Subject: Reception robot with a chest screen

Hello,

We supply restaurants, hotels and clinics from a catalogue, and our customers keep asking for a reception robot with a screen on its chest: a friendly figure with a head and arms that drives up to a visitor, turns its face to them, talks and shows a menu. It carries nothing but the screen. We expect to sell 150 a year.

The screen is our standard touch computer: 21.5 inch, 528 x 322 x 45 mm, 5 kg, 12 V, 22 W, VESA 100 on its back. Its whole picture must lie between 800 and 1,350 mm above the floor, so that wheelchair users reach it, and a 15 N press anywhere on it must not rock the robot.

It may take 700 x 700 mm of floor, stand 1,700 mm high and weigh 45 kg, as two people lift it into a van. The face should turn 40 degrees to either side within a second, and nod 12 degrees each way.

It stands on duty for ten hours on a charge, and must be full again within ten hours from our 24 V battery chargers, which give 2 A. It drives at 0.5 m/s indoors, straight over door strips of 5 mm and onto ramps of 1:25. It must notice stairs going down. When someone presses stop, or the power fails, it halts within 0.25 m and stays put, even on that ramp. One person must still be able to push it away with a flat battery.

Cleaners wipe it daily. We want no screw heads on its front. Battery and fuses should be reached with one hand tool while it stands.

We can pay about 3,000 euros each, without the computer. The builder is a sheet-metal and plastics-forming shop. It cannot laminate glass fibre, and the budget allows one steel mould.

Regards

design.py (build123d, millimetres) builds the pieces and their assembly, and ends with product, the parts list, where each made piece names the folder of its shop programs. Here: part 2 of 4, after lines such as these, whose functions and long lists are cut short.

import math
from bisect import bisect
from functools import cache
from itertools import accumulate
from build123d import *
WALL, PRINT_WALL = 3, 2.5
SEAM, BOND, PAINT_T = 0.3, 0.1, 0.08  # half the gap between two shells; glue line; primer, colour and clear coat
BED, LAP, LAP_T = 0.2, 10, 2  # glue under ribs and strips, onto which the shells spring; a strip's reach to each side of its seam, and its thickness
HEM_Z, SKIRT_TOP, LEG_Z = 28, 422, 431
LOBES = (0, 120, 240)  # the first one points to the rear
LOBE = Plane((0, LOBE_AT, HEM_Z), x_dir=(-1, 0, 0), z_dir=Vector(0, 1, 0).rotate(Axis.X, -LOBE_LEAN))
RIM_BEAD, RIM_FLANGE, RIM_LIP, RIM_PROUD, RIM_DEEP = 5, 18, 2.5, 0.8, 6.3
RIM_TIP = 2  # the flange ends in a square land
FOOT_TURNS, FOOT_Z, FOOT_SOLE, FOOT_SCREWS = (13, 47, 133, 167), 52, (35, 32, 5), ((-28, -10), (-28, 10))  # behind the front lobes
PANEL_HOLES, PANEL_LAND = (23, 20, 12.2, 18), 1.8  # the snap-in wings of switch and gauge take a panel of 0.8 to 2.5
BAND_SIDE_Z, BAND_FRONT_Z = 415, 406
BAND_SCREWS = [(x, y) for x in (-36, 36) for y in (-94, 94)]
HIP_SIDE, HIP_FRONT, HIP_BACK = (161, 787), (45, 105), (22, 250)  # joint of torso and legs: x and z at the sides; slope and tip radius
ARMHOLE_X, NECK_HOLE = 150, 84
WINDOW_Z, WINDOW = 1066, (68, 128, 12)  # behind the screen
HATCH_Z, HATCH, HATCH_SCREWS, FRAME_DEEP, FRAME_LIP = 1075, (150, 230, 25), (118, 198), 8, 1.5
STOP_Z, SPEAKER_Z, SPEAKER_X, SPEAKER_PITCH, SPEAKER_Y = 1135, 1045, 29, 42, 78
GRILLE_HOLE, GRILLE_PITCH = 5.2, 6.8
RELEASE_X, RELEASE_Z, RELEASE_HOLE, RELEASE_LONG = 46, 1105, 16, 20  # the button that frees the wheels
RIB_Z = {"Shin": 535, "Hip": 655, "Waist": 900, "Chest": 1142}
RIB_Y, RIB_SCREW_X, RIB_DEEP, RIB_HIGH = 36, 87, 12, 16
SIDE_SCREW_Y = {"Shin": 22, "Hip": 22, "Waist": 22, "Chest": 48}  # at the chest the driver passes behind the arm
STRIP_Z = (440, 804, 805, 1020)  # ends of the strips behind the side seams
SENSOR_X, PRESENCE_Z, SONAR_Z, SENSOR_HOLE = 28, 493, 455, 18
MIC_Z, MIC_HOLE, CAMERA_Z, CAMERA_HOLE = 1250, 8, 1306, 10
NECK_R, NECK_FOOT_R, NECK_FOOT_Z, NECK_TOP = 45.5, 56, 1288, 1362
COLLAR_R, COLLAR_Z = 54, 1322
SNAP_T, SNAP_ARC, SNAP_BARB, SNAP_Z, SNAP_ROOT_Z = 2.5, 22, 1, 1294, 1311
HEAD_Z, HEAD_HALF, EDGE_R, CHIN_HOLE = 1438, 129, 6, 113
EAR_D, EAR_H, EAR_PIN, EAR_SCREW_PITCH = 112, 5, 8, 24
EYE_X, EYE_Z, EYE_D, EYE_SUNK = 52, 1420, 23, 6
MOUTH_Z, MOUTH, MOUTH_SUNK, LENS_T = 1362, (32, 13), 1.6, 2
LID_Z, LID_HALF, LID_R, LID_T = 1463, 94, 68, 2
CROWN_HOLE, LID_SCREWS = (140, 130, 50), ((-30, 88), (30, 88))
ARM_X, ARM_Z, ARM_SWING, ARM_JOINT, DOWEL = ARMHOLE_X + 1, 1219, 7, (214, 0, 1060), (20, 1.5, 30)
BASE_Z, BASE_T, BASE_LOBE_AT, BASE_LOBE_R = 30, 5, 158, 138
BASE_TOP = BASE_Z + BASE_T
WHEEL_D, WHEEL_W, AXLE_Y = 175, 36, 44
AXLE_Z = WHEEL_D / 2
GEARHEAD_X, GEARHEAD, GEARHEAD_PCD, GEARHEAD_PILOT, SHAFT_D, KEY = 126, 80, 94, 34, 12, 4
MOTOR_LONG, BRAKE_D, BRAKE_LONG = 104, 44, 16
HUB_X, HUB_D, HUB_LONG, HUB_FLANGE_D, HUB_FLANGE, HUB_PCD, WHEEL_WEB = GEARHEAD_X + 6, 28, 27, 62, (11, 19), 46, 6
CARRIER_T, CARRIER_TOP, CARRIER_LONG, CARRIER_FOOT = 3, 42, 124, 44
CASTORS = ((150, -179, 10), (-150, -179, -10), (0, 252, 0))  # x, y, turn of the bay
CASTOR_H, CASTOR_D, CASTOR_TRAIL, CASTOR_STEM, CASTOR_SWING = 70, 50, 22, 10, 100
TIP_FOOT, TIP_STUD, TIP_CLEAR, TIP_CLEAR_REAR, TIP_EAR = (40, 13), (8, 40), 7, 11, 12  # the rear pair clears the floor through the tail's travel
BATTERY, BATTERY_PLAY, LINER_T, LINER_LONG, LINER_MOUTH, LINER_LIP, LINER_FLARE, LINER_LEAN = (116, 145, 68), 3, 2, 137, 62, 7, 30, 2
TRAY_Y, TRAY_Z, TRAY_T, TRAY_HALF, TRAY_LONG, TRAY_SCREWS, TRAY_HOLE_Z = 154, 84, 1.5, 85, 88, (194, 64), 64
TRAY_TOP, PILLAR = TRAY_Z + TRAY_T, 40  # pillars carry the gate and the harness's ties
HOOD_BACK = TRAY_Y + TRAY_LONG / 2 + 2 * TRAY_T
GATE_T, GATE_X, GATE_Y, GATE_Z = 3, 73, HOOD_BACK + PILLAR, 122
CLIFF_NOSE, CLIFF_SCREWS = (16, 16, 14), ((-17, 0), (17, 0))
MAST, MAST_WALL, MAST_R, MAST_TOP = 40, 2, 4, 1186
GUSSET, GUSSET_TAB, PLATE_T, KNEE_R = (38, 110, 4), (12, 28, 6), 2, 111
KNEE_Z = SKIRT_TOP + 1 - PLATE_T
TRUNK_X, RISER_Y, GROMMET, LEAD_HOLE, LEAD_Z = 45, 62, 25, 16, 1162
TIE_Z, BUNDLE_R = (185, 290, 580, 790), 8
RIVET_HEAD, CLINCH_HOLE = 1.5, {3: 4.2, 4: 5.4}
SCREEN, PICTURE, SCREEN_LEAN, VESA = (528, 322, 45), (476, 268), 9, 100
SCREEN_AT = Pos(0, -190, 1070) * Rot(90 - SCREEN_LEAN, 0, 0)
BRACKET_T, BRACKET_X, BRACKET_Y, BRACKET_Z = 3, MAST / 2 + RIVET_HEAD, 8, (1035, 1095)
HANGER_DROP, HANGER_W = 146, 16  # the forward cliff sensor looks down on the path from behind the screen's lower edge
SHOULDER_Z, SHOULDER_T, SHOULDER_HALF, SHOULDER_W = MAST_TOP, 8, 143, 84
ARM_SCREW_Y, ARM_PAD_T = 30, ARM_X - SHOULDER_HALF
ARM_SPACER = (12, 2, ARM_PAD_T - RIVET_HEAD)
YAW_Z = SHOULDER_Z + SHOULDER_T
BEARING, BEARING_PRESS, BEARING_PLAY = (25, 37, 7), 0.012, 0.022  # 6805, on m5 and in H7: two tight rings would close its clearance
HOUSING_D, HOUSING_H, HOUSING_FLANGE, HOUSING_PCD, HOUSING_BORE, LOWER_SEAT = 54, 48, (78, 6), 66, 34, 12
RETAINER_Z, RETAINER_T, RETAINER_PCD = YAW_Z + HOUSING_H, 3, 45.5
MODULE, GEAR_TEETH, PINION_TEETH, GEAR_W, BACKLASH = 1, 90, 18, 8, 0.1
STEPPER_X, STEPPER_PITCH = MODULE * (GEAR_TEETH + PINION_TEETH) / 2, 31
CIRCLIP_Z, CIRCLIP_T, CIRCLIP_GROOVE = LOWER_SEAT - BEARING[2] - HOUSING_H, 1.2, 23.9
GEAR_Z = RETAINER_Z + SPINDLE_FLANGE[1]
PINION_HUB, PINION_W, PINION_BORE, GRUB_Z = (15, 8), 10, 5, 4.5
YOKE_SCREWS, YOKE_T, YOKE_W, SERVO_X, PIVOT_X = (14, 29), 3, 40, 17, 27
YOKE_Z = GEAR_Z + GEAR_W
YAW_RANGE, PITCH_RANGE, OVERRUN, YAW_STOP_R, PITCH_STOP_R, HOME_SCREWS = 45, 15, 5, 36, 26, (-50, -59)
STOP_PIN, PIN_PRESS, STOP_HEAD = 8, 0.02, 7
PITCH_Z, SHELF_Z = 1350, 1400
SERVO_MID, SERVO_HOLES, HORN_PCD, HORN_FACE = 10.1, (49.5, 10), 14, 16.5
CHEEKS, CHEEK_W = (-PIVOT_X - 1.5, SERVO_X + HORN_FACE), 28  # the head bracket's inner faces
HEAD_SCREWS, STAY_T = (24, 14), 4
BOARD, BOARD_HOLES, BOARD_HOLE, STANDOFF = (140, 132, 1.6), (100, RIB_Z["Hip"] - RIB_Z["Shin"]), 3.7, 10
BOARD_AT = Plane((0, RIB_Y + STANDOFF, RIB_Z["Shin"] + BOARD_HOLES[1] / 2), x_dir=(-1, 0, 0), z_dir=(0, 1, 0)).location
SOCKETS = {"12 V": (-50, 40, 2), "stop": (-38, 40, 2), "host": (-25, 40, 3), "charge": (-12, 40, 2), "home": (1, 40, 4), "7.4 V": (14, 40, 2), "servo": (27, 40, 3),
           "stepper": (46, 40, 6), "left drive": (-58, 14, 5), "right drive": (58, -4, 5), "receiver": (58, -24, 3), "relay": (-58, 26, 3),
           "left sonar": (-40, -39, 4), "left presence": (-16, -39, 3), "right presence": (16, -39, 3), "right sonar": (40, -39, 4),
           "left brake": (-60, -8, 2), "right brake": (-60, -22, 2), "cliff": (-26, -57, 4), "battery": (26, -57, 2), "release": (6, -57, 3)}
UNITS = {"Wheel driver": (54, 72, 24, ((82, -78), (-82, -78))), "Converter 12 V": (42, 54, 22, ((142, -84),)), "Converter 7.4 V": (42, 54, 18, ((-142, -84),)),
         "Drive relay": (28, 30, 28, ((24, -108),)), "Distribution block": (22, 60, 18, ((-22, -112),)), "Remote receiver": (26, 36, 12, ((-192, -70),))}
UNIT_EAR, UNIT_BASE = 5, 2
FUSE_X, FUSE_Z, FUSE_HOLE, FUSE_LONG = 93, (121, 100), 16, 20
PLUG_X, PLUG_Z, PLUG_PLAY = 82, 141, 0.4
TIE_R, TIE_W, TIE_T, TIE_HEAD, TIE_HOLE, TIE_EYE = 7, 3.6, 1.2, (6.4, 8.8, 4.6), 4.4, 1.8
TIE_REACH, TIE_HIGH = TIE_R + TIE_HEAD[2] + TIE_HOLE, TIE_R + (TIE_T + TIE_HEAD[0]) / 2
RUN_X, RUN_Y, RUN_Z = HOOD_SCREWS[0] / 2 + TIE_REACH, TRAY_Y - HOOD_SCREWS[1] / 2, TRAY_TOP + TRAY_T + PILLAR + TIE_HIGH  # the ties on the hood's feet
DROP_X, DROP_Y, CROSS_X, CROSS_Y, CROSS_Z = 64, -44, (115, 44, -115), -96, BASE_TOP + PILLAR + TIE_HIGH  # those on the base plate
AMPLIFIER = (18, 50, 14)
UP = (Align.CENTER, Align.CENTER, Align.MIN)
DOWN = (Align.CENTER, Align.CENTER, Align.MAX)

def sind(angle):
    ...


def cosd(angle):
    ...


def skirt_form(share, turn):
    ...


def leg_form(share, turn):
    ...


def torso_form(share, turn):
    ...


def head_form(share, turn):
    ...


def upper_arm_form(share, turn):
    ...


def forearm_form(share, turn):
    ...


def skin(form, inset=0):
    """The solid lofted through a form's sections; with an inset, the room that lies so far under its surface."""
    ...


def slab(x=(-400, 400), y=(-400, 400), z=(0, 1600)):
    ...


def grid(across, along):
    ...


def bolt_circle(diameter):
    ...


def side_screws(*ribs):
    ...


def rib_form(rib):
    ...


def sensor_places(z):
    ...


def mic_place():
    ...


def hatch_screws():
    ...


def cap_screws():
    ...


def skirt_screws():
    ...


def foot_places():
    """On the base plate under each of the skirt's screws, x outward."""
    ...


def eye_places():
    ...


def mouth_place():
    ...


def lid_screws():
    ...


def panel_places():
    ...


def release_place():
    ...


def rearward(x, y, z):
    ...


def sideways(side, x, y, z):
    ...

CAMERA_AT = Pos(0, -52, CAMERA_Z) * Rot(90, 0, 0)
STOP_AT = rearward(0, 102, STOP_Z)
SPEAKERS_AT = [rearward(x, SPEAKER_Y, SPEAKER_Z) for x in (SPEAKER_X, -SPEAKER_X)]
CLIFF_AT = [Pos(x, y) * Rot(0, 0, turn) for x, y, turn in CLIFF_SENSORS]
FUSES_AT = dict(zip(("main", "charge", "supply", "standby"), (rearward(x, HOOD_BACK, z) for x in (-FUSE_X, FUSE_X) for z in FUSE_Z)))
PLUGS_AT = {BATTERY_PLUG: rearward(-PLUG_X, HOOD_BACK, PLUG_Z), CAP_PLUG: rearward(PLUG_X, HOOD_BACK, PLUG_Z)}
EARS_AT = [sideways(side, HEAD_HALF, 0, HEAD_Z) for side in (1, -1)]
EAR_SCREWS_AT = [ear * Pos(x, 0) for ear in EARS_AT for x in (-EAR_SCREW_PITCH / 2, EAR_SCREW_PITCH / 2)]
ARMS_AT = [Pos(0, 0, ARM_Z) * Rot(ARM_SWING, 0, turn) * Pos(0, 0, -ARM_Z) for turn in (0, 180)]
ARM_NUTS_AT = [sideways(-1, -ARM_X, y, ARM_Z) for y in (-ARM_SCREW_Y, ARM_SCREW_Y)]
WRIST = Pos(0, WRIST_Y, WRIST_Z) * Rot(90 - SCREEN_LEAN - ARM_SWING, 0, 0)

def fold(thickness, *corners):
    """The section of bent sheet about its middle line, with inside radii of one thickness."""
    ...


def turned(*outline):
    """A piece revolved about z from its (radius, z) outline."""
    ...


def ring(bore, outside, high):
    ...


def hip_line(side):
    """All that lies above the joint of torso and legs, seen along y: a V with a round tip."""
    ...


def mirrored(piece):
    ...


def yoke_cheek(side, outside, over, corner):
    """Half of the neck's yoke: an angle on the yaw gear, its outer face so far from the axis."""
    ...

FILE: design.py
def make_pivot_cheek():
    with BuildPart() as cheek:
        add(yoke_cheek(-1, PIVOT_X, PITCH_STOP_R + 4, 3))
        with BuildSketch(Plane.YZ), Locations((0, PITCH_Z - YOKE_Z)):
            Circle(4.1 / 2)
            with Locations((0, PITCH_STOP_R)):  # the stop screw's head swings in this fork
                RectangleRounded(2 * PITCH_STOP_R * sind(PITCH_RANGE + OVERRUN) + STOP_HEAD, 14, 2)
        extrude(amount=-PIVOT_X, mode=Mode.SUBTRACT)
    return cheek.part


def make_head_bracket():
    t, high = YOKE_T / 2, SHELF_Z - PITCH_Z
    with BuildPart() as bracket:
        extrude(Plane.XZ * fold(YOKE_T, (CHEEKS[0] - t, -12), (CHEEKS[0] - t, high - t), (CHEEKS[1] + t, high - t), (CHEEKS[1] + t, -12)), CHEEK_W / 2, both=True)
        fillet(bracket.edges().filter_by(Axis.X).group_by(Axis.Z)[0], 11)
        with Locations(*grid(*HEAD_SCREWS)):
            Hole(3 / 2)
        with BuildSketch(Plane.YZ):
            with Locations(*bolt_circle(HORN_PCD)):
                Circle(3.4 / 2)
            with Locations((0, PITCH_STOP_R)):  # the driver's way to the stop screw
                Circle(8 / 2)
        extrude(amount=high, mode=Mode.SUBTRACT)
        with BuildSketch(Plane.YZ):
            Circle(7 / 2)
            with Locations((0, PITCH_STOP_R)):
                Circle(4.3 / 2)
        extrude(amount=-high, mode=Mode.SUBTRACT)
    return bracket.part


def make_head_stay():
    """It reaches from the head bracket to the inside of an ear's face."""
    t = STAY_T / 2
    x = HEAD_HALF - WALL - BOND - t
    with BuildPart() as stay:
        extrude(Plane.XZ * fold(STAY_T, (1, SHELF_Z + t), (x, SHELF_Z + t), (x, HEAD_Z + 19)), CHEEK_W / 2, both=True)
        with Locations((0, 0, SHELF_Z)), Locations(*grid(*HEAD_SCREWS)):
            Hole(3.8 / 2, 2 * STAY_T)
        with Locations(*EAR_SCREWS_AT[:2]):
            Hole(4 / 2, 10)
    return stay.part


# ---- Shells

def make_skirt():
    with BuildPart() as skirt:
        add(skin(skirt_form))
        add(slab(z=(HEM_Z, SKIRT_TOP)), mode=Mode.INTERSECT)
        with PolarLocations(0, len(LOBES)):
            add(LOBE * slab(z=(-RIM_BEAD / 2 - BOND, 200)), mode=Mode.SUBTRACT)
        add(skin(skirt_form, WALL), mode=Mode.SUBTRACT)
        with Locations(*skirt_screws()):
            Hole(5 / 2, 2 * WALL)
    return skirt.part


@cache
def make_lobe_cap():
    with BuildPart() as cap:
        add(LOBE * slab(z=(RIM_BEAD / 2 + SEAM, 200)))
        add(slab(z=(HEM_Z, SKIRT_TOP)), mode=Mode.INTERSECT)
        add(skin(skirt_form), mode=Mode.INTERSECT)
        add(skin(skirt_form, WALL), mode=Mode.SUBTRACT)
    return cap.part


def make_service_cap():
    """The rear lobe's cap comes off for the fuses and the battery, and holds switch, gauge, socket and tail sensor"""
    with BuildPart() as cap:
        add(make_lobe_cap())
        for place, d in zip(panel_places(), PANEL_HOLES):
            with Locations(place):
                Hole(d / 2, 2 * WALL)
        for place, d in zip(panel_places()[:2], PANEL_HOLES):  # countersunk from inside for the wings
            with Locations(place * Pos(0, 0, -PANEL_LAND)):
                Cone(d / 2 + WALL, d / 2, WALL, align=DOWN, mode=Mode.SUBTRACT)
        with Locations(*cap_screws()):
            Hole(3.6 / 2, 2 * WALL)
    return cap.part


def rim_slice(inset, start, end):
    return skin(skirt_form, inset) & (LOBE * slab(z=(start, end)) & slab(z=(HEM_Z, SKIRT_TOP)))


@cache
def rim_bodies():
    """The rim's bead with its flange, the room inside both, and the lip that centres it in the skirt."""
    back = -RIM_BEAD / 2
    flange, room = rim_slice(WALL + BOND, back, RIM_FLANGE), rim_slice(RIM_DEEP, back, RIM_FLANGE - RIM_TIP)
    room += Solid.extrude(room.faces().filter_by(GeomType.PLANE).sort_by(Axis(LOBE.location))[-1], LOBE.z_dir * RIM_TIP) & slab(z=(HEM_Z, SKIRT_TOP))
    land = (flange - skin(skirt_form, RIM_DEEP)).faces().sort_by(Axis(LOBE.location))[0]
    return rim_slice(-RIM_PROUD, back, -back) + flange, room, Solid.extrude(land, LOBE.z_dir * -RIM_LIP)


def make_lobe_rim():
    """An L section that stiffens the skirt's cut edge and seats the cap."""
    body, room, lip = rim_bodies()
    with BuildPart() as rim:
        add(body)
        add(room, mode=Mode.SUBTRACT)
        add(lip)
        with Locations(*cap_screws()):
            Hole(4 / 2, RIM_DEEP + 1)
    return rim.part


def make_skirt_foot():
    """A bracket on the base plate that takes one of the skirt's screws; its slots let it follow the forming"""
    long, wide, thick = FOOT_SOLE
    screw = foot_places()[0].inverse() * skirt_screws()[0]
    with BuildPart() as foot:
        with BuildSketch(), Locations((-long, 0)):
            RectangleRounded(long - 8, wide, 5, align=(Align.MIN, Align.CENTER))
        extrude(amount=thick)
        with BuildSketch(), Locations(*FOOT_SCREWS):
            SlotCenterToCenter(3, 4.8)
        extrude(amount=thick, mode=Mode.SUBTRACT)
        with BuildSketch(Plane.XZ):
            Polygon((-23, 0), (0, 0), (0, FOOT_Z - BASE_TOP + 7), (-14, FOOT_Z - BASE_TOP + 7), align=None)
        extrude(amount=7, both=True)
        split(bisect_by=Plane(screw).offset(-WALL), keep=Keep.BOTTOM)
        with Locations(screw):
            Hole(5 / 2, 12)
    return foot.part


def make_knee_band():
    """Its spigot centres the skirt by the inside, which the tool forms, and its lip centres the leg shells."""
    seat = KNEE_Z + PLATE_T
    with BuildPart() as band:
        with BuildSketch(Plane.XZ):
            Polygon((123.7, BAND_FRONT_Z - 1), (124.9, BAND_FRONT_Z - 1), (122.6, seat), (120.5, LEG_Z), (116.3, LEG_Z), (116.3, LEG_Z + 6), (115.3, LEG_Z + 7), (113.5, LEG_Z + 7),
                    (113.5, seat + 5), (107, seat + 5), (107, seat), (112, seat), (112, seat - 7), (113.4, seat - 7), (114.2, seat - 5), (114.2, seat), (121, seat), align=None)
        revolve(axis=Axis.Z)
        with BuildSketch(Plane.YZ) as hem:
            Polygon((-130, BAND_FRONT_Z - 5), (130, BAND_FRONT_Z - 5), (130, BAND_SIDE_Z), (-55, BAND_SIDE_Z), (-100, BAND_FRONT_Z), (-130, BAND_FRONT_Z), align=None)
            fillet(hem.vertices().filter_by(lambda v: abs(v.X) < 120), 100)
        extrude(amount=130, both=True, mode=Mode.SUBTRACT)
        with BuildSketch(Plane.XY.offset(seat)):
            for x, y in BAND_SCREWS:
                with Locations((x, y + math.copysign(4, y))):
                    SlotCenterToCenter(8, 14, rotation=90)
        extrude(amount=5)
        with Locations((0, 0, seat)), Locations(*BAND_SCREWS):
            Hole(4.8 / 2, 6)
    return band.part


def leg_half(side):
    with BuildPart() as half:
        add(slab(y=(side * SEAM, side * 200), z=(LEG_Z + SEAM, HIP_SIDE[1] + 15)))
        extrude(Plane.XZ * Pos(0, -SEAM) * hip_line(side), 300, both=True, mode=Mode.SUBTRACT)
        add(skin(leg_form), mode=Mode.INTERSECT)
        add(skin(leg_form, WALL), mode=Mode.SUBTRACT)
    return half.part


def make_front_leg_shell():
    with BuildPart() as shell:
        add(leg_half(-1))
        with Locations(*sensor_places(PRESENCE_Z), *sensor_places(SONAR_Z)):
            Hole(SENSOR_HOLE / 2, 2 * WALL)
    return shell.part


def make_rear_leg_shell():
    with BuildPart() as shell:
        add(leg_half(1))
        with Locations(*side_screws("Shin", "Hip")):
            Hole(5 / 2, 2 * WALL)
    return shell.part


def torso_half(side, opening_z, opening):
    with BuildPart() as half:
        extrude(Plane.XZ.offset(-side * SEAM) * Pos(0, SEAM) * hip_line(side), 200, dir=(0, side, 0))
        for x in (ARMHOLE_X, -ARMHOLE_X):
            add(slab(x=(x, 2 * x), z=(WINDOW_Z, SHELF_Z)), mode=Mode.SUBTRACT)
        with Locations((0, 0, MIC_Z)):
            Cylinder(NECK_HOLE / 2, 200, align=UP, mode=Mode.SUBTRACT)
        with BuildSketch(Plane.XZ.offset(-side * 50)), Locations((0, opening_z)):
            RectangleRounded(*opening)
        extrude(amount=-side * 200, mode=Mode.SUBTRACT)
        add(skin(torso_form), mode=Mode.INTERSECT)
        add(skin(torso_form, WALL), mode=Mode.SUBTRACT)
    return half.part


def make_front_torso_shell():
    with BuildPart() as shell:
        add(torso_half(-1, WINDOW_Z, WINDOW))
        with Locations(mic_place()):
            Hole(MIC_HOLE / 2, 2 * WALL)
    return shell.part


def make_rear_torso_shell():
    with BuildPart() as shell:
        add(torso_half(1, HATCH_Z, HATCH))
        with Locations(*side_screws("Waist", "Chest")):
            Hole(5 / 2, 2 * WALL)
    return shell.part


def shell_rib(rib):
    """A horseshoe on the mast's plate, notched for the side strips. The front shell is bonded onto it, and the back is screwed to its ends"""
    form, z = rib_form(rib), RIB_Z[rib]
    around = (z - RIB_HIGH, z + RIB_HIGH)
    lugs = [slab(x=(side * (RIB_SCREW_X - 8), side * 200), y=(RIB_Y - 22, RIB_Y)) for side in (1, -1)]
    with BuildPart() as piece:
        add(slab(y=(-200, max(RIB_Y, SIDE_SCREW_Y[rib] + 8)), z=(z - RIB_HIGH / 2, z + RIB_HIGH / 2)))
        add(skin(form, WALL + BED), mode=Mode.INTERSECT)
        add(skin(form, RIB_DEEP) & (slab(z=around) - lugs), mode=Mode.SUBTRACT)
        if z < STRIP_Z[-1]:
            add(slab(y=(-LAP - BED, LAP + BED), z=around) - skin(form, WALL + 2 * BED + LAP_T), mode=Mode.SUBTRACT)
        with Locations(rearward(RIB_SCREW_X, RIB_Y, z), rearward(-RIB_SCREW_X, RIB_Y, z), *side_screws(rib)):
            Hole(5 / 2, 12)
    return piece.part


def make_shin_rib():
    return shell_rib("Shin")


def make_hip_rib():
    return shell_rib("Hip")


def make_waist_rib():
    return shell_rib("Waist")


def make_chest_rib():
    return shell_rib("Chest")


def seam_strip(form, room):
    """It lies behind a seam and laps under both shells"""
    with BuildPart() as strip:
        add(room)
        add(skin(form, WALL + BED), mode=Mode.INTERSECT)
        add(skin(form, WALL + BED + LAP_T), mode=Mode.SUBTRACT)
    return strip.part


def make_leg_strip():
    return seam_strip(leg_form, slab((0, 200), (-LAP, LAP), STRIP_Z[:2]))


def make_waist_strip():
    return seam_strip(torso_form, slab((0, 200), (-LAP, LAP), STRIP_Z[2:]))


def hip_strip(side):
    """Along the joint of torso and legs, from one side strip to the other; in front it stands on the hip rib."""
    band = Pos(0, -1.5 * LAP) * hip_line(side) - Pos(0, 1.5 * LAP) * hip_line(side)
    room = extrude(Plane.XZ * band, 200, dir=(0, side, 0), mode=Mode.PRIVATE) & slab(y=(side * (LAP + BED), side * 200), z=(RIB_Z["Hip"] + RIB_HIGH / 2 + BOND, STRIP_Z[1]))
    return seam_strip(leg_form, room)


def make_front_hip_strip():
    return hip_strip(-1)


def make_rear_hip_strip():
    return hip_strip(1)


def make_shoulder_strip():
    """Bonded into the front shell, it backs the seam from the neck to the armhole"""
    return seam_strip(torso_form, slab((NECK_HOLE / 2 + 8, ARMHOLE_X - 8), (-LAP, LAP), (MIC_Z, SHELF_Z)))


def make_hatch_frame():
    """The recessed flange and screw bosses behind the back's opening, which its lip centres it in"""
    wide, high, corner = HATCH
    with BuildPart() as lip:
        with BuildSketch(Plane(rearward(0, 40, HATCH_Z))):
            RectangleRounded(wide - 2 * SEAM, high - 2 * SEAM, corner - SEAM)
            RectangleRounded(wide - 2 * FRAME_LIP, high - 2 * FRAME_LIP, corner - FRAME_LIP, mode=Mode.SUBTRACT)
        extrude(amount=120)
        add(skin(torso_form, SEAM), mode=Mode.INTERSECT)
        add(skin(torso_form, WALL + BED + LAP_T), mode=Mode.SUBTRACT)
    with BuildPart() as frame:
        with BuildSketch(Plane(rearward(0, 50, HATCH_Z))):
            RectangleRounded(wide + 18, high + 18, corner + 9)
            RectangleRounded(wide - 14, high - 14, corner - 7, mode=Mode.SUBTRACT)
            with Locations(*grid(HATCH_SCREWS[0] + 4, HATCH_SCREWS[1] + 8)):
                RectangleRounded(26, 24, 8)
        extrude(amount=100)
        add(skin(torso_form, WALL + BOND), mode=Mode.INTERSECT)
        add(skin(torso_form, FRAME_DEEP), mode=Mode.SUBTRACT)
        add(lip.part)
        with Locations(*hatch_screws()):
            Hole(4 / 2, FRAME_DEEP + 1)
    return frame.part


def make_back_hatch():
    """It holds the stop button, the brake release and the loudspeakers"""
    (wide, high, corner), gap = HATCH, FRAME_LIP + 2 * SEAM
    with BuildPart() as bosses:
        with Locations(*SPEAKERS_AT):
            Cylinder(26, 30, align=UP)
            with Locations(*grid(SPEAKER_PITCH, SPEAKER_PITCH)):
                Cylinder(4.5, 30, align=UP)
            Cylinder(23.5, 30, align=UP, mode=Mode.SUBTRACT)
    with BuildPart() as hatch:
        with BuildSketch(Plane(rearward(0, 50, HATCH_Z))):
            RectangleRounded(wide - 2 * gap, high - 2 * gap, corner - gap)
        extrude(amount=100)
        add(skin(torso_form), mode=Mode.INTERSECT)
        add(skin(torso_form, WALL) - bosses.part, mode=Mode.SUBTRACT)
        with Locations(STOP_AT):
            Cylinder(24, 8, align=DOWN)
            Hole(22.3 / 2, 10)
        with Locations(STOP_AT * Pos(0, 0, -WALL)):
            Cylinder(20, 8, align=DOWN, mode=Mode.SUBTRACT)
        with Locations(*SPEAKERS_AT):
            with Locations(*grid(SPEAKER_PITCH, SPEAKER_PITCH)):
                Hole(2.3 / 2, 10)
            with Locations((0, 0), *[Vector(GRILLE_PITCH * k, 0).rotate(Axis.Z, a) for k in (1, 2, 3) for a in range(0, 360, 60 // k)]):
                Cylinder(GRILLE_HOLE / 2, 30, align=UP, mode=Mode.SUBTRACT)
        with Locations(release_place()):
            Hole(RELEASE_HOLE / 2, 2 * WALL)
        with Locations(*hatch_screws()):
            Hole(3.6 / 2, 2 * WALL)
    return hatch.part


def rounded(solid, inset):
    """A rotomoulded body with the edges of its flat ends rounded."""
    with BuildPart() as body:
        add(solid)
        fillet([edge for face in body.faces().filter_by(GeomType.PLANE) for edge in face.edges()], EDGE_R - inset)
    return body.part


def upper_arm_body(inset=0):
    return rounded(skin(upper_arm_form, inset) & slab(x=(ARM_X + inset, 300), z=(ARM_JOINT[2] + inset, SHELF_Z)), inset)


def make_upper_arm():
    """The same piece hangs on both sides."""
    with BuildPart() as arm:
        add(upper_arm_body())
        add(upper_arm_body(WALL), mode=Mode.SUBTRACT)
        with Locations(*ARM_NUTS_AT):
            Hole(9 / 2, 2 * WALL)
        with Locations(ARM_JOINT):
            Hole(DOWEL[0] / 2 + BOND, 2 * WALL)
    return arm.part


def forearm_body(inset=0):
    return rounded(skin(forearm_form, inset) - [slab(z=(-inset, 50)), WRIST * slab((-50, 50), (-50, 50), (-inset, 50))], inset)


def make_forearm():
    with BuildPart() as arm:
        add(forearm_body())
        add(forearm_body(WALL), mode=Mode.SUBTRACT)
        with Locations(Pos(), WRIST):
            Hole(DOWEL[0] / 2 + BOND, 2 * WALL)
    return arm.part


def make_arm_dowel():
    d, wall, long = DOWEL
    return ring(d - 2 * wall, d, long)


def make_arm_pad():
    """It reaches through the armhole to the arm's bracket"""
    with BuildPart() as pad:
        with BuildSketch():
            SlotOverall(SHOULDER_W, 36, rotation=90)
            with GridLocations(0, 2 * ARM_SCREW_Y, 1, 2):
                Circle(13.5 / 2, mode=Mode.SUBTRACT)
        extrude(amount=ARM_PAD_T)
    return pad.part


def make_arm_spacer():
    """It stands in the pad, so that the screw clamps metal from the bracket to the rivet nut's head"""
    d, wall, long = ARM_SPACER
    return ring(d - 2 * wall, d, long)


@cache
def make_left_hand():
    """It lies open behind the screen, fingers up"""
    with BuildPart() as hand:
        for z, y, wide, high in ((0, 0, 23, 22), (14, 4, 26, 27), (30, 14, 33, 39), (42, 15, 31, 38)):
            with BuildSketch(Plane.XY.offset(z)), Locations((0, y)):
                Ellipse(wide, high)
        loft()
        for x, y, long, spread in ((-19, 30, 66, 6), (-6.5, 34, 72, 2), (6.5, 34, 68, -2), (19, 30, 56, -7), (-14, 6, 52, 52)):
            with BuildPart(Pos(x, y, 34) * Rot(0, 0, spread) * Rot(-90, 0, 0)) as finger:
                Cone(6, 5.5, long, align=UP)
                fillet(finger.edges().sort_by(Axis.Z)[-1], 5)
        Cylinder(DOWEL[0] / 2, 8, align=DOWN)
        for z, y, wide, high in ((3, 0, 20, 19), (14, 4, 23, 24), (30, 14, 30, 35)):
            with BuildSketch(Plane.XY.offset(z)), Locations((0, y)):
                Ellipse(wide, high)
        loft(mode=Mode.SUBTRACT)
        Hole(DOWEL[0] / 2 - PRINT_WALL, 10)
    return hand.part


def make_right_hand():
    return mirrored(make_left_hand())


def make_neck_sleeve():
    """Its collar is a ball about the pitch axis that the chin's edge never leaves: the gap stays under 4 from stop to stop."""
    spigot, low = NECK_HOLE / 2 - SEAM, NECK_FOOT_Z - 2
    ball = lambda r, z: (math.sqrt(r ** 2 - (z - PITCH_Z) ** 2), z)
    outside, inside = ([ball(COLLAR_R - wall, z) for z in (COLLAR_Z + wall / 2, PITCH_Z, NECK_TOP)] for wall in (0, PRINT_WALL))
    barb = NECK_HOLE / 2 + SNAP_BARB
    with BuildPart() as arm:  # its barb catches under the shells, and its ramp lets go at a firm pull
        with BuildSketch(Plane.XZ):
            Polygon((spigot - SNAP_T, low), (spigot - 0.5, low), (barb, low + 5), (barb, SNAP_Z - barb + spigot), (spigot, SNAP_Z), (spigot, SNAP_ROOT_Z),
                    (NECK_R + 1.5, SNAP_ROOT_Z), (NECK_R + 1.5, SNAP_ROOT_Z + 3), (spigot - SNAP_T, SNAP_ROOT_Z + 3), align=None)
        revolve(axis=Axis.Z, revolution_arc=SNAP_ARC)
    with BuildPart() as neck:
        with BuildSketch(Plane.XZ):
            with BuildLine():
                Polyline(outside[2], (0, NECK_TOP), (0, NECK_FOOT_Z), (NECK_FOOT_R, NECK_FOOT_Z))
                ThreePointArc(outside[0], (NECK_R + 4.5, CAMERA_Z), (NECK_FOOT_R, NECK_FOOT_Z))
                ThreePointArc(outside)
            make_face()
        revolve(axis=Axis.Z)
        add(skin(torso_form, -BOND), mode=Mode.SUBTRACT)
        with BuildSketch(Plane.XZ):  # the spigot
            Polygon((0, low), (spigot - 1, low), (spigot, low + 2), (spigot, CAMERA_Z), (0, CAMERA_Z), align=None)
        revolve(axis=Axis.Z)
        with BuildSketch(Plane.XZ):
            with BuildLine():
                Polyline(inside[2], (0, NECK_TOP), (0, low), (spigot - 2, low), (spigot - 2, low + 15), (NECK_R + 2, low + 15), inside[0])
                ThreePointArc(inside)
            make_face()
        revolve(axis=Axis.Z, mode=Mode.SUBTRACT)
        with Locations((0, 0, low)), PolarLocations(spigot - 2, 4, 45):
            Box(8, 19, 16, align=UP, mode=Mode.SUBTRACT)
        with PolarLocations(0, 4, 45 - SNAP_ARC / 2):
            add(arm.part)
        with Locations(CAMERA_AT):
            Cylinder(CAMERA_HOLE / 2 + 2.5, 7, align=DOWN)
            Cylinder(CAMERA_HOLE / 2 + 2.2, 4, align=UP, mode=Mode.SUBTRACT)
            Hole(CAMERA_HOLE / 2 + 0.1, 16)
    return neck.part


def lid_outline():
    """The crown above the lid's edge, seen along y."""
    with BuildSketch(mode=Mode.PRIVATE) as outline, Locations((0, LID_Z + 100)):
        RectangleRounded(2 * LID_HALF, 200, LID_R)
    return outline.sketch


def mouth_outline(play=0):
    wide, high = MOUTH
    with BuildSketch(mode=Mode.PRIVATE) as mouth:
        with BuildLine():
            ThreePointArc((-wide / 2, high / 2), (0, -high / 2), (wide / 2, high / 2))
            ThreePointArc((wide / 2, high / 2), (0, high / 2 - 1), (-wide / 2, high / 2))
        make_face()
        fillet(mouth.vertices(), 1.6)
        if play:
            offset(amount=-play)
    return mouth.sketch


def head_body(inset=0):
    floor = EYE_D / 2 + 0.5 + inset / 4
    with BuildPart() as body:
        add(rounded(skin(head_form, inset) & slab(x=(inset - HEAD_HALF, HEAD_HALF - inset)), inset))
        with Locations(*eye_places()), Locations((0, 0, -EYE_SUNK - inset)):
            Cone(floor, floor + 20, 10, align=UP, mode=Mode.SUBTRACT)
    return body.part


def make_head_shell():
    with BuildPart() as head:
        add(head_body())
        add(head_body(WALL), mode=Mode.SUBTRACT)
        with BuildSketch(Plane.XY.offset(HEAD_Z)):
            RectangleRounded(*CROWN_HOLE)
        extrude(amount=150, mode=Mode.SUBTRACT)
        with BuildSketch(Plane.XY.offset(SHELF_Z)):
            Circle(CHIN_HOLE / 2)
        extrude(amount=-100, mode=Mode.SUBTRACT)
        extrude(Plane(mouth_place()) * mouth_outline(), 3 * WALL, both=True, mode=Mode.SUBTRACT)
        for places, d in ((EARS_AT, EAR_PIN), (EAR_SCREWS_AT, 4.5), (lid_screws(), 4)):
            with Locations(*places):
                Hole(d / 2, 2 * WALL)
    return head.part


def make_crown_lid():
    """It covers the opening through which the head is screwed to the neck."""
    with BuildPart() as lid:
        extrude(Plane.XZ * lid_outline(), 150, both=True)
        add(skin(head_form, -LID_T - BOND), mode=Mode.INTERSECT)
        add(skin(head_form, -BOND), mode=Mode.SUBTRACT)
        with Locations(*lid_screws()):
            Hole(3.6 / 2, 2 * WALL)
    return lid.part


def make_ear_disc():
    """It hides the screws of the head's stays."""
    with BuildPart() as ear:
        Cylinder(EAR_D / 2, EAR_H, align=UP)
        fillet(ear.edges().sort_by(Axis.Z)[-1], 3)
        Cylinder(EAR_D / 2 - 5, EAR_H - 2, align=UP, mode=Mode.SUBTRACT)
        with Locations((0, 0, -2.5)):
            Cylinder(EAR_PIN / 2 - 2 * BOND, EAR_H + 1, align=UP)
        chamfer(ear.edges().sort_by(Axis.Z)[0], 0.5)
    return ear.part


def make_eye_lens():
    with BuildPart() as lens:
        Cylinder(EYE_D / 2, LENS_T, align=UP)
    return lens.part


def make_mouth_lens():
    with BuildPart() as lens:
        extrude(mouth_outline(BOND), LENS_T, dir=(0, 0, 1))
    return lens.part


# ---- Bought parts

@cache
def cap_screw(d, long):
    head, key = {3: (5.5, 2.5), 4: (7, 3), 5: (8.5, 4), 6: (10, 5)}[d]
    with BuildPart() as screw:
        Cylinder(head / 2, d, align=UP)
        Cylinder(d / 2, long, align=DOWN)
        with BuildSketch(Plane.XY.offset(d)):
            RegularPolygon(key / 2, 6, major_radius=False)
        extrude(amount=-d / 2, mode=Mode.SUBTRACT)
    return screw.part


@cache
def button_screw(d, long):
    head, key = {3: (5.7, 2), 4: (7.6, 2.5), 5: (9.5, 3), 6: (10.5, 4), 8: (14, 5)}[d]
    with BuildPart() as screw:
        with BuildSketch(Plane.XZ):
            with BuildLine():
                Polyline((head / 4 + 0.1, 0.55 * d), (0, 0.55 * d), (0, -long), (d / 2, -long), (d / 2, 0), (head / 2, 0), (head / 2, 0.08 * d))
                RadiusArc((head / 4 + 0.1, 0.55 * d), (head / 2, 0.08 * d), head / 2)
            make_face()
        revolve(axis=Axis.Z)
        with BuildSketch(Plane.XY.offset(0.55 * d)):
            RegularPolygon(key / 2, 6, major_radius=False)
        extrude(amount=-d / 3, mode=Mode.SUBTRACT)
    return screw.part


@cache
def tapping_screw(long):
    with BuildPart() as screw:
        add(turned((0, -long), (0.3, -long), (1.45, 2.3 - long), (1.45, 0), (2.75, 0), (2.75, 2.4), (0, 2.4)))
        chamfer(screw.edges().filter_by(GeomType.CIRCLE).sort_by(Axis.Z)[-1], 0.95)
        with Locations((0, 0, 2.4)):
            Box(3, 0.6, 2, mode=Mode.SUBTRACT)
            Box(0.6, 3, 2, mode=Mode.SUBTRACT)
    return screw.part


def flanged_bush(bore, outside, long, flange):
    return turned((bore / 2 + 0.03, 1 - long), (outside / 2, 1 - long), (outside / 2, 0), (flange / 2, 0), (flange / 2, 1), (bore / 2 + 0.03, 1))


def insert(d, long):
    return turned((d / 2, -long), (d / 2 + 0.5, -long), (d / 2 + 0.5, 0), (d / 2, 0))


def clinch_nut(d):
    body, high = {3: (6.3, 1.5), 4: (7.9, 2)}[d]
    return turned((d / 2, -0.9), (CLINCH_HOLE[d] / 2, -0.9), (CLINCH_HOLE[d] / 2, 0), (body / 2, 0), (body / 2, high), (d / 2, high))


def rivet_nut():
    """M6 as set, from the face of its head; the collar behind the wall is left off"""
    return turned((3, -12.7), (4.5, -12.7), (4.5, -RIVET_HEAD), (6.5, -RIVET_HEAD), (6.5, 0), (3.6, 0), (3.6, -6.2), (3, -6.2))


def cable_tie():
    """Drawn tight round the mast and the bundles on both its sides."""
    with BuildSketch() as bundle:
        half, r = MAST / 2, BUNDLE_R
        Polygon(*[(side * x, side * y) for side in (1, -1) for x, y in ((half, -half), (half + 2 * r, -r / 2), (half + 2 * r, r / 2), (half, half))], align=None)
        fillet(bundle.vertices(), MAST_R)
    with BuildPart() as tie:
        with BuildSketch():
            offset(bundle.sketch, 1.3)
            with Locations((0, MAST / 2 + 2.8)):
                Rectangle(8, 5.6)
            add(bundle.sketch, mode=Mode.SUBTRACT)
        extrude(amount=4.8 / 2, both=True)
    return tie.part


def eye_tie():
    """A cable tie with a screw eye, closed round a bundle that runs along y."""
    r, (long, _, high) = TIE_R, TIE_HEAD
    with BuildPart() as tie:
        with Locations((-r - TIE_T / 2, 0, -r - high / 2)):
            Box(*TIE_HEAD)
            fillet(tie.edges().filter_by(Axis.Z), long / 5)
            fillet(tie.faces().sort_by(Axis.Z)[0].edges(), TIE_T / 3)
            Box(TIE_T * 2, TIE_W + 0.6, high, mode=Mode.SUBTRACT)
            Box(TIE_T, TIE_W, high)  # the tail, cut flush
        with BuildSketch(Plane.XZ):
            for radius, mode in ((r + TIE_T, Mode.ADD), (r, Mode.SUBTRACT)):
                Circle(radius, mode=mode)
                Rectangle(radius, radius, align=Align.MAX, mode=mode)
        extrude(amount=TIE_W / 2, both=True)
        with BuildSketch(Plane((-TIE_HIGH, 0, -TIE_REACH), (0, 1, 0), (1, 0, 0))):
            Circle(TIE_HOLE)
            Rectangle(1.4 * TIE_HOLE, TIE_HOLE + 1, align=(Align.CENTER, Align.MIN))
            Circle(TIE_HOLE / 2, mode=Mode.SUBTRACT)
        extrude(amount=TIE_EYE)
    return tie.part


def pillar():
    """A hexagon standoff M4, with its stud along -z."""
    with BuildPart() as post:
        Cylinder(4.13, PILLAR, align=UP)
        chamfer(post.edges().filter_by(GeomType.CIRCLE), 0.56)
        with BuildSketch():
            RegularPolygon(7 / 2, 6, major_radius=False, rotation=30)
        extrude(amount=PILLAR, mode=Mode.INTERSECT)
        with Locations((0, 0, PILLAR)):
            Hole(4 / 2, 8)
        add(turned((0, -8), (1.58, -8), (2, -7.58), (2, -1.05), (1.55, -1.05), (1.55, 0), (0, 0)))
    return post.part


def tip_stud():
    """Moulded into the foot, whose top lies on z = 0."""
    d, long = TIP_STUD
    return turned((0, 3 - TIP_FOOT[1]), (d / 2, 3 - TIP_FOOT[1]), (d / 2, long - 0.75), (d / 2 - 0.75, long), (0, long))


def tip_foot():
    (d, high), rim, stud = TIP_FOOT, 5, tip_stud()
    with BuildPart() as foot:
        with Locations((0, 0, rim - high)):
            Cylinder(d / 2, rim, align=DOWN)
            fillet(foot.edges().sort_by(Axis.Z)[-1], 2)
            chamfer(foot.edges().sort_by(Axis.Z)[0], 0.6)
            Cone(14.4, 8.12, 2, align=UP)
        with BuildSketch():
            RegularPolygon(14 / 2, 6, major_radius=False)
        extrude(amount=-6)
        add(stud, mode=Mode.SUBTRACT)
    return foot.part


def thumb_screw():
    return turned((0, -10), (2, -10), (2, 0), (4, 0), (4, 6), (8, 6), (8, 9.5), (0, 9.5))


def battery():
    with BuildPart() as pack:
        Box(*BATTERY, align=UP)
        fillet(pack.edges().filter_by(Axis.Y), 5)
    return pack.part


def loudspeaker():
    with BuildPart() as speaker:
        with BuildSketch():
            RectangleRounded(52, 52, 5)
            with Locations(*grid(SPEAKER_PITCH, SPEAKER_PITCH)):
                Circle(3.4 / 2, mode=Mode.SUBTRACT)
        extrude(amount=-0.8)
        add(turned((0, -32), (20, -32), (20, -18), (15, -18), (23.5, 0), (0, 0)))
        Cone(6, 22, 10, align=DOWN, mode=Mode.SUBTRACT)
    return speaker.part


def grommet(hole, bore, flange, lip, sheet=PLATE_T):
    r, top, under = hole / 2, flange / 2, lip / 2
    return turned((bore / 2, -2), (r, -2), (under, -0.6), (under, 0), (r, 0), (r, sheet), (top, sheet), (top, sheet + 2), (bore / 2, sheet + 2))


def snap_in(bezel, high, barrel, long, grip=WALL):
    """A round panel unit with a domed face, held by the barbs of its spring clips."""
    r = barrel / 2 - 0.1
    with BuildPart() as unit:
        add(turned((0, -long), (r, -long), (r, -grip - 4), (r + 0.7, -grip - 0.5), (r, -grip - 0.5), (r, 0), (bezel / 2, 0), (bezel / 2, high), (0, high)))
        fillet(unit.edges().sort_by(Axis.Z)[-1], 0.8 * min(high, 4))
    return unit.part


def hex_nut(d, across, high=3):
    with BuildPart() as nut:
        with BuildSketch():
            RegularPolygon(across / 2, 6, major_radius=False)
            Circle(d / 2, mode=Mode.SUBTRACT)
        extrude(amount=-high)
    return nut.part


def lock_nut(d, across, thread, high):
    with BuildPart() as nut:
        add(hex_nut(d, across, -thread))
        add(ring(d, 0.9 * across, high))
    return nut.part


def stop_body():
    return turned((0, -18), (9, -18), (9.5, -16), (9, -16), (9, -13), (11, -13), (11, 0), (14.75, 0), (14.75, 11), (9, 11), (9, 5), (0, 5))


def stop_button():
    with BuildPart() as button:
        add(turned((0, 5), (9, 5), (9, 20), (20, 20), (20, 39), (0, 39)))
        fillet(button.edges().sort_by(Axis.Z)[-1], 9.5)
    return button.part

def stop_contacts():
    """The block clips on the body's end once that is through the panel."""
    body = stop_body()
    with BuildPart() as contacts:
        with Locations((0, 0, -13)):
            Box(29.5, 29.5, 6, align=DOWN)
            Box(38, 10, 34, align=DOWN)
        add(body, mode=Mode.SUBTRACT)
    return contacts.part


def gearmotor_case():
    with BuildPart() as case:
        with BuildSketch():
            RectangleRounded(GEARHEAD - 0.4, GEARHEAD - 0.4, 6)
        extrude(amount=-52)
        Cylinder(GEARHEAD / 2 - 2, MOTOR_LONG, align=DOWN)
        Cylinder(GEARHEAD_PILOT / 2, CARRIER_T, align=UP)
        Hole(15.2 / 2, 20)
        with Locations(*bolt_circle(GEARHEAD_PCD)):
            Hole(5 / 2, 12)
    return case.part


def wheel_brake():
    """Spring-applied, on the motor's rear end."""
    with BuildPart() as brake:
        Cylinder(BRAKE_D / 2, BRAKE_LONG, align=DOWN)
        chamfer(brake.edges().filter_by(GeomType.CIRCLE).sort_by(Axis.Z)[0], 1)
    return brake.part


def shaft_key():
    with BuildPart() as key:
        with BuildSketch(Plane.YZ.offset(SHAFT_D / 2 - 2.5)), Locations((0, 19)):
            SlotOverall(22, KEY, rotation=90)
        extrude(amount=KEY)
    return key.part


def gearmotor_shaft():
    shoulder, r = HUB_X - GEARHEAD_X, SHAFT_D / 2 - 0.01
    end = shoulder + HUB_LONG - 1
    with BuildPart() as shaft:
        add(turned((0, -19.9), (7.5, -19.9), (7.5, shoulder), (r, shoulder), (r, end - 0.5), (r - 0.5, end), (2.5, end), (2.5, end - 13), (0, end - 13)))
        add(shaft_key(), mode=Mode.SUBTRACT)
    return shaft.part


def wheel_rim():
    r, a = WHEEL_D / 2 - 15, WHEEL_WEB / 2 - WHEEL_W / 2
    with BuildPart() as rim:
        add(turned((HUB_D / 2, 0), (r - 4, 0), (r - 3, a + 2), (r, a + 2), (r, a + WHEEL_W - 2), (r - 3, a + WHEEL_W - 2), (r - 4, WHEEL_WEB), (HUB_D / 2, WHEEL_WEB)))
        with Locations(*bolt_circle(HUB_PCD)):
            Hole(5.5 / 2)
        with PolarLocations(50, 8):
            Hole(13)
    return rim.part


def wheel_tyre():
    with BuildPart() as tyre:
        with Locations((0, 0, WHEEL_WEB / 2)):
            Cylinder(WHEEL_D / 2, WHEEL_W)
        fillet(tyre.edges().filter_by(GeomType.CIRCLE), 8)
        Hole(WHEEL_D / 2 - 15)
    return tyre.part


def castor_head():
    """Threaded stem, ball race and king pin."""
    r = CASTOR_STEM / 2
    with BuildPart() as head:
        add(turned((0, 15), (0, -14), (5.8, -14), (5.8, -12.1), (4, -12.1), (4, -5.9), (18, -5.9), (18, -2), (16, 0), (r, 0), (r, 15)))
    return head.part


CASTOR_AXLE = sideways(1, 0, CASTOR_TRAIL, CASTOR_D / 2 - CASTOR_H)


def castor_fork():
    axle = CASTOR_AXLE.position
    with BuildPart() as fork:
        extrude(Plane.XZ * fold(2, (-13, -60), (-13, -11), (13, -11), (13, -60)), 40, both=True)
        with BuildSketch(Plane.YZ) as side:
            Polygon((20, -9), (-20, -9), (-20, -18), (axle.Y - 3, axle.Z - 8), (axle.Y + 10, axle.Z - 8), (20, -18), align=None)
            fillet(side.vertices().group_by(Axis.Y)[0], 6)
        extrude(amount=20, both=True, mode=Mode.INTERSECT)
        with Locations((0, 0, -10)):
            Cone(20, 18, 4, align=UP)
        Hole(4.1, 13)
        with Locations(CASTOR_AXLE):
            Cylinder(3, 34)
    return fork.part


def castor_wheel():
    with BuildPart() as wheel:
        Cylinder(CASTOR_D / 2, 18)
        fillet(wheel.edges().filter_by(GeomType.CIRCLE), 3)
        Cylinder(7.5, 23.6)
        Hole(3.1)
    return wheel.part


def block(wide, long, high, corner):
    with BuildPart() as case:
        with BuildSketch():
            RectangleRounded(wide, long, corner)
        extrude(amount=high)
    return case.part


def flanged_unit(wide, long, high, *_):
    """A cased module with two screw ears and a terminal strip along its top."""
    with BuildPart() as unit:
        add(block(wide, long + 4 * UNIT_EAR - 2, UNIT_BASE, 3))
        add(block(wide, long, high - 4, 2))
        Box(12, long - 4, high, align=UP)
        with Locations((0, long / 2 + UNIT_EAR), (0, -long / 2 - UNIT_EAR)):
            Hole(3.6 / 2)
    return unit.part


def cliff_sensor():
    """It stands on a plate, and its nose looks along -y from under it."""
    wide, long, deep = CLIFF_NOSE
    with BuildPart() as sensor:
        add(block(42, 22, UNIT_BASE, 4))
        add(block(24, 22, 12, 2))
        with BuildSketch(Plane.YZ):
            Polygon((long / 2, 0), (-long / 2, 0), (-long / 2, -BASE_T), (-long / 4, -deep), (long / 2, -deep), align=None)
        extrude(amount=wide / 2, both=True)
        with Locations(*CLIFF_SCREWS):
            Hole(3.6 / 2)
    return sensor.part


def inline_plug(wide, high, long):
    """A keyed plug in its socket, along z, with its latch."""
    with BuildPart() as pair:
        Box(wide, high, long / 2, align=UP)
        Box(wide - 1, high - 1, long / 2, align=DOWN)
        with Locations((0, high / 2)):
            Box(wide / 3, high / 2, long / 2)
    return pair.part


def panel_plug(wide, high, long):
    """A keyed plug with its latch, along z, in a socket whose flange and barbs grip the hood's sheet."""
    barb = (wide + PLUG_PLAY) / 2 + 0.6
    with BuildPart() as pair:
        Box(wide, high, long)
        Box(wide + 4, high + 4, 2, align=UP)
        with Locations((0, -high / 2, 2)):
            Box(6, 6, long / 2 - 4, align=UP)
        with BuildSketch(Plane.XZ):
            Polygon((barb, -TRAY_T - 0.2), (-barb, -TRAY_T - 0.2), (-wide / 2, -TRAY_T - 5), (wide / 2, -TRAY_T - 5), align=None)
        extrude(amount=high / 4, both=True)
    return pair.part


def screen_case():
    wide, high, deep = SCREEN
    with BuildPart() as case:
        with BuildSketch():
            RectangleRounded(wide, high, 6)
        extrude(amount=-25)
        fillet(case.edges().group_by(Axis.Z)[-1], 2)
        with BuildSketch(Plane.XY.offset(-25)):
            RectangleRounded(280, 230, 24)
        extrude(amount=25 - deep, taper=30)
        Box(*PICTURE, 4, align=DOWN, mode=Mode.SUBTRACT)
        with Locations((0, -(high + PICTURE[1]) / 4)):  # the window in the lower bezel
            Box(110, 18, 0.6, align=DOWN, mode=Mode.SUBTRACT)
        with Locations((0, 0, -deep)):
            with Locations(*grid(VESA, VESA)):
                Hole(4 / 2, 9)
            with GridLocations(10, 165, 21, 2):  # vents
                Box(3, 22, 3, mode=Mode.SUBTRACT)
    return case.part


def stepper_case():
    with BuildPart() as case:
        Box(42.3, 42.3, 40, align=DOWN)
        chamfer(case.edges().filter_by(Axis.Z), 4.5)
        Cylinder(22 / 2, 2, align=UP)
        with Locations((0, -21, -34)):  # the socket for its lead
            Box(16, 12, 9)
        Hole(5.2 / 2, 7)
        with Locations(*grid(STEPPER_PITCH, STEPPER_PITCH)):
            Hole(3 / 2, 4.5)
    return case.part


def stepper_shaft():
    with BuildPart() as shaft:
        with Locations((0, 0, 24)):
            Cylinder(5 / 2 - 0.01, 30.9, align=DOWN)
        with Locations((3, 0, 24)):
            Box(2, 5, 15, align=DOWN, mode=Mode.SUBTRACT)
    return shaft.part


def servo_case():
    with BuildPart() as case:
        with Locations((-SERVO_MID, 0, 10)):
            Box(40.4, 20, 36.7, align=DOWN)
        with BuildSketch(), Locations((-SERVO_MID, 0)):
            RectangleRounded(54.5, 20, 1.5)
            with Locations(*grid(*SERVO_HOLES)):
                Circle(4.4 / 2, mode=Mode.SUBTRACT)
        extrude(amount=2.5)
        Cylinder(13 / 2, 11.6, align=UP)
        with Locations((0, 0, 11.6)):
            Hole(6.1 / 2, 4)
    return case.part


def servo_horn():
    with BuildPart() as horn:
        with Locations((0, 0, HORN_FACE)):
            Cylinder(20 / 2, 4.5, align=DOWN)
            Cylinder(5.9 / 2, 8.8, align=DOWN)
        with Locations(*bolt_circle(HORN_PCD)):
            Hole(3 / 2)
    return horn.part


def home_switch():
    with BuildPart() as switch:
        with Locations((-YAW_STOP_R - STOP_PIN / 2 - 1, 0)):
            Box(24, 10, 7, align=(Align.MAX, Align.CENTER, Align.MIN))
        with Locations(*[(x, 0) for x in HOME_SCREWS]):
            Hole(3.4 / 2)
    return switch.part


def circlip():
    with BuildPart() as clip:
        add(ring(CIRCLIP_GROOVE, 28.7, CIRCLIP_T))
        with Locations((CIRCLIP_GROOVE / 2, 0)):
            Box(10, 4, 4, mode=Mode.SUBTRACT)
    return clip.part


# ---- Words for the product's description

def names(piece, *numbers):
    return [f"{piece}-{n}" for n in numbers]


def span(piece, last, first=1):
    return names(piece, *range(first, last + 1))


def put(copies, way, travel):
    return {"put": [copies] if isinstance(copies, str) else copies, "from": list(way), "travel": travel}


def each(copies, places, travel=30, side=1):
    """A step for each copy, along the z axis of its place."""
    return [put(copy, Plane(place).z_dir * side, travel) for copy, place in zip(copies, places)]


def group(name, first, *steps):
    return {"group": name, "steps": [{"put": [first] if isinstance(first, str) else first}, *steps]}


def threads(d, places, deep, male=False, pitch=None):
    """Threads that start at each place and run down its z axis."""
    pitch = pitch or {3: 0.5, 4: 0.7, 5: 0.8, 6: 1, 8: 1.25}[d]
    return [{"male": male, "d": d, "pitch": pitch, "from": list(p.position), "to": list((p * Pos(0, 0, -deep)).position)} for p in places]


def lead(d, colour, *corners, on="frame", ends_on=None):
    """A cable along straight runs, bent round each corner at five diameters where there is room."""
    points = [Vector(c) for c in corners]
    runs = [b - a for a, b in zip(points, points[1:])]
    room = [r.length * (0.9 if k in (0, len(runs) - 1) else 0.48) for k, r in enumerate(runs)]
    through = [[on, points[0], runs[0].normalized()]]
    for k, (a, b) in enumerate(zip(runs, runs[1:])):
        back = min(5 * d, room[k], room[k + 1])
        through += [[on, points[k + 1] - a.normalized() * back, a.normalized()], [on, points[k + 1] + b.normalized() * back, b.normalized()]]
    return {"d": d, "finish": f"{colour} plastic", "through": [*through, [ends_on or on, points[-1], runs[-1].normalized()]]}


def terminal(unit, along, over, number=0):
    """A terminal of a unit on the base plate, and the point over it where its lead turns off."""
    *_, high, places = UNITS[unit]
    x, y = places[number]
    return (x, y + along, BASE_TOP + high), (x, y + along, BASE_TOP + over)


def socket(name, over):
    x, y, _ = SOCKETS[name]
    return tuple((BOARD_AT * Pos(x, y, z)).position for z in (BOARD[2], over))


def plug_end(place, size, end, x=0, y=0, reach=14):
    """A contact at one end of an in-line plug, and the point before it where its lead turns off."""
    return tuple((place * Pos(x, y, end * (size[2] / 2 + out))).position for out in (0, reach))


def cliff_socket(number, x, over):
    return tuple((CLIFF_AT[number] * Pos(x, 0, BASE_TOP + z)).position for z in (12, over))


def jumper(d, colour, start, end, *by, **bodies):
    return lead(d, colour, *start, *by, *end[::-1], **bodies)


def lane(number):
    """A lead's place in a tied bundle, across and up: 0 is the middle, and 1 to 6 lie round it, from the top."""
    r = (TIE_R - 2.6) * bool(number)
    return r * sind(60 * (number - 1)), r * cosd(60 * (number - 1))


def beside_pack(side, number, *ys):
    """Through the tie on one side of the battery."""
    out, up = lane(number)
    return [(side * (RUN_X + out), y, RUN_Z + up) for y in (RUN_Y + 16, *ys)]


def before_motor(side, number, *ys):
    """Through the tie before a gearmotor."""
    out, up = lane(number)
    return [(side * (DROP_X + out), y, CROSS_Z + up) for y in (DROP_Y + 20, *ys)]


def side_run(side, number, *ys):
    """Forward from the battery, over a gearmotor."""
    return *beside_pack(side, number, 0), *before_motor(side, number, *ys)


def across(number, *xs):
    """Through the ties before the mast."""
    back, up = lane(number)
    return [(x, CROSS_Y + back, CROSS_Z + up) for x in xs]


def corner(side, number):
    """Where a lead turns from the side into the run across the base."""
    return across(number, side * (DROP_X + lane(number)[0]))[0]


def low_ties(side, x, y):
    """Up through the two ties on the mast under the skirt."""
    return [(side * (MAST / 2 + BUNDLE_R) + x, y, z) for z in (TIE_Z[0] - 22, TIE_Z[1] + 18)]


def trunk(side, x, y, low, top):
    """Up through the plates' grommets, and in to the mast at each tie."""
    free, tied = side * TRUNK_X + x, side * (MAST / 2 + BUNDLE_R) + x
    return (free, y, low), *((at, y, z + up) for z in TIE_Z if low < z < top for at, up in ((free, -44), (tied, -12), (tied, 12), (free, 44))), (free, y, top)


def from_base(side, x, y, top):
    return *low_ties(side, x, y), *trunk(side, x, y, KNEE_Z - 60, top)


def riser(name, over, tied, x, y, pin=0):
    """From the mast's low ties through the knee plate's rear grommets to a socket of the controller."""
    end, before = (point + (pin, 0, 0) for point in socket(name, over))
    low, high = low_ties(*tied)
    foot = [(math.copysign(TRUNK_X, end.X) + x, RISER_Y + y, KNEE_Z + z) for z in (-30, 30)]
    return low, high, (high[0], high[1] + 32, high[2] + 38), *foot, (before.X, before.Y, KNEE_Z + 80), before, end


def over_board(name, over, side, x, y):
    """From the base up the mast, and over the controller's upper edge to a socket."""
    end, before = socket(name, over)
    top = RIB_Z["Hip"] + 25
    return *from_base(side, x, y, top), (before.X, before.Y, top), before, end


def up_from(name, over, side, x, y, top):
    """From a socket of the controller up the mast."""
    end, before = socket(name, over)
    return end, before, (before.X, before.Y, RIB_Z["Hip"] + 40), (side * TRUNK_X + x, RIB_Y + y, RIB_Z["Hip"] + 55), *trunk(side, x, y, RIB_Z["Hip"] + 70, top)


def fuse(name, x, up, y):
    """A tab on the back of a fuse holder, and the point at y where its lead turns off."""
    return tuple((FUSES_AT[name] * Pos(x, -up, -back)).position for back in (FUSE_LONG, HOOD_BACK - y))


def contact(plug, x, up, y):
    """A contact of the battery's or the service cap's plug, on the side of y, and the point at y where its lead turns off."""
    return plug_end(PLUGS_AT[plug], plug, math.copysign(1, y - HOOD_BACK), x, -up, abs(y - HOOD_BACK) - plug[2] / 2)


def screen_port(x, up, reach):
    return tuple((SCREEN_AT * Pos(x, up, -SCREEN[2] - back)).position for back in (reach, 0))


if __name__ == "__main__":
    SIDES, ABOVE, BELOW, FRONT, REAR = (1, -1), (0, 0, 1), (0, 0, -1), (0, -1, 0), (0, 1, 0)
    FLIP = Rot(180, 0, 0)
    drives = [Pos(0, AXLE_Y, AXLE_Z) * Rot(0, 0, turn) * Rot(0, 90, 0) for turn in (0, 180)]
    castors = [Pos(x, y, CASTOR_H) for x, y, _ in CASTORS]
    tray, tray_top, gate = Pos(0, TRAY_Y, BASE_TOP), Pos(0, TRAY_Y, TRAY_TOP), rearward(0, GATE_Y, GATE_Z)
    fuse_holder, tray_holes = snap_in(19, 16, FUSE_HOLE, FUSE_LONG, TRAY_T), [sideways(side, TRAY_HALF, TRAY_Y, TRAY_HOLE_Z) for side in SIDES]
    hatch_plug, home_plug, servo_plug = Pos(0, 66, HATCH_Z - 103), Pos(-80, 52, YAW_Z + 14), Pos(0, 0, YOKE_Z + 37)
    rib_seats = [rearward(side * RIB_SCREW_X, RIB_Y, z) for z in RIB_Z.values() for side in SIDES]
    bracket_seats = [sideways(side, BRACKET_X, BRACKET_Y, z) for side in SIDES for z in BRACKET_Z]
    arm_seats = [arm * nut for arm in ARMS_AT for nut in ARM_NUTS_AT]
    elbows = [arm * Pos(*ARM_JOINT) * Rot(0, 0, turn) for arm, turn in zip(ARMS_AT, (0, 180))]
    screen_back, yaw, pitch = SCREEN_AT * Pos(0, 0, -SCREEN[2]), Pos(0, 0, RETAINER_Z), Pos(0, 0, PITCH_Z)
    hanger = screen_back * Pos(0, 0, -BRACKET_T) * Rot(0, 180, 0)
    lookout = hanger * Pos(0, -HANGER_DROP, PLATE_T)
    cliff_seats = [place * Pos(0, 0, BASE_TOP) for place in CLIFF_AT] + [lookout]
    stepper, servo, pivot = yaw * Pos(STEPPER_X, 0), sideways(1, SERVO_X, 0, PITCH_Z), sideways(-1, PIVOT_X, 0, PITCH_Z)
    pinion = Pos(STEPPER_X, 0, GEAR_Z - 1 - PINION_HUB[1]) * Rot(0, 0, 180 / PINION_TEETH)
    amplifier = rearward(0, RIB_Y + PLATE_T, RIB_Z["Waist"]) * Rot(0, 0, 90)
    amplifier_screws = [(0, side * (AMPLIFIER[1] / 2 + UNIT_EAR)) for side in SIDES]
    pitch_stop = sideways(1, CHEEKS[0], 0, PITCH_Z + PITCH_STOP_R)
    bearings = [Pos(0, 0, YAW_Z + LOWER_SEAT - BEARING[2]), Pos(0, 0, RETAINER_Z - BEARING[2])]
    wrists, panel = [elbow * WRIST for elbow in elbows], panel_places()
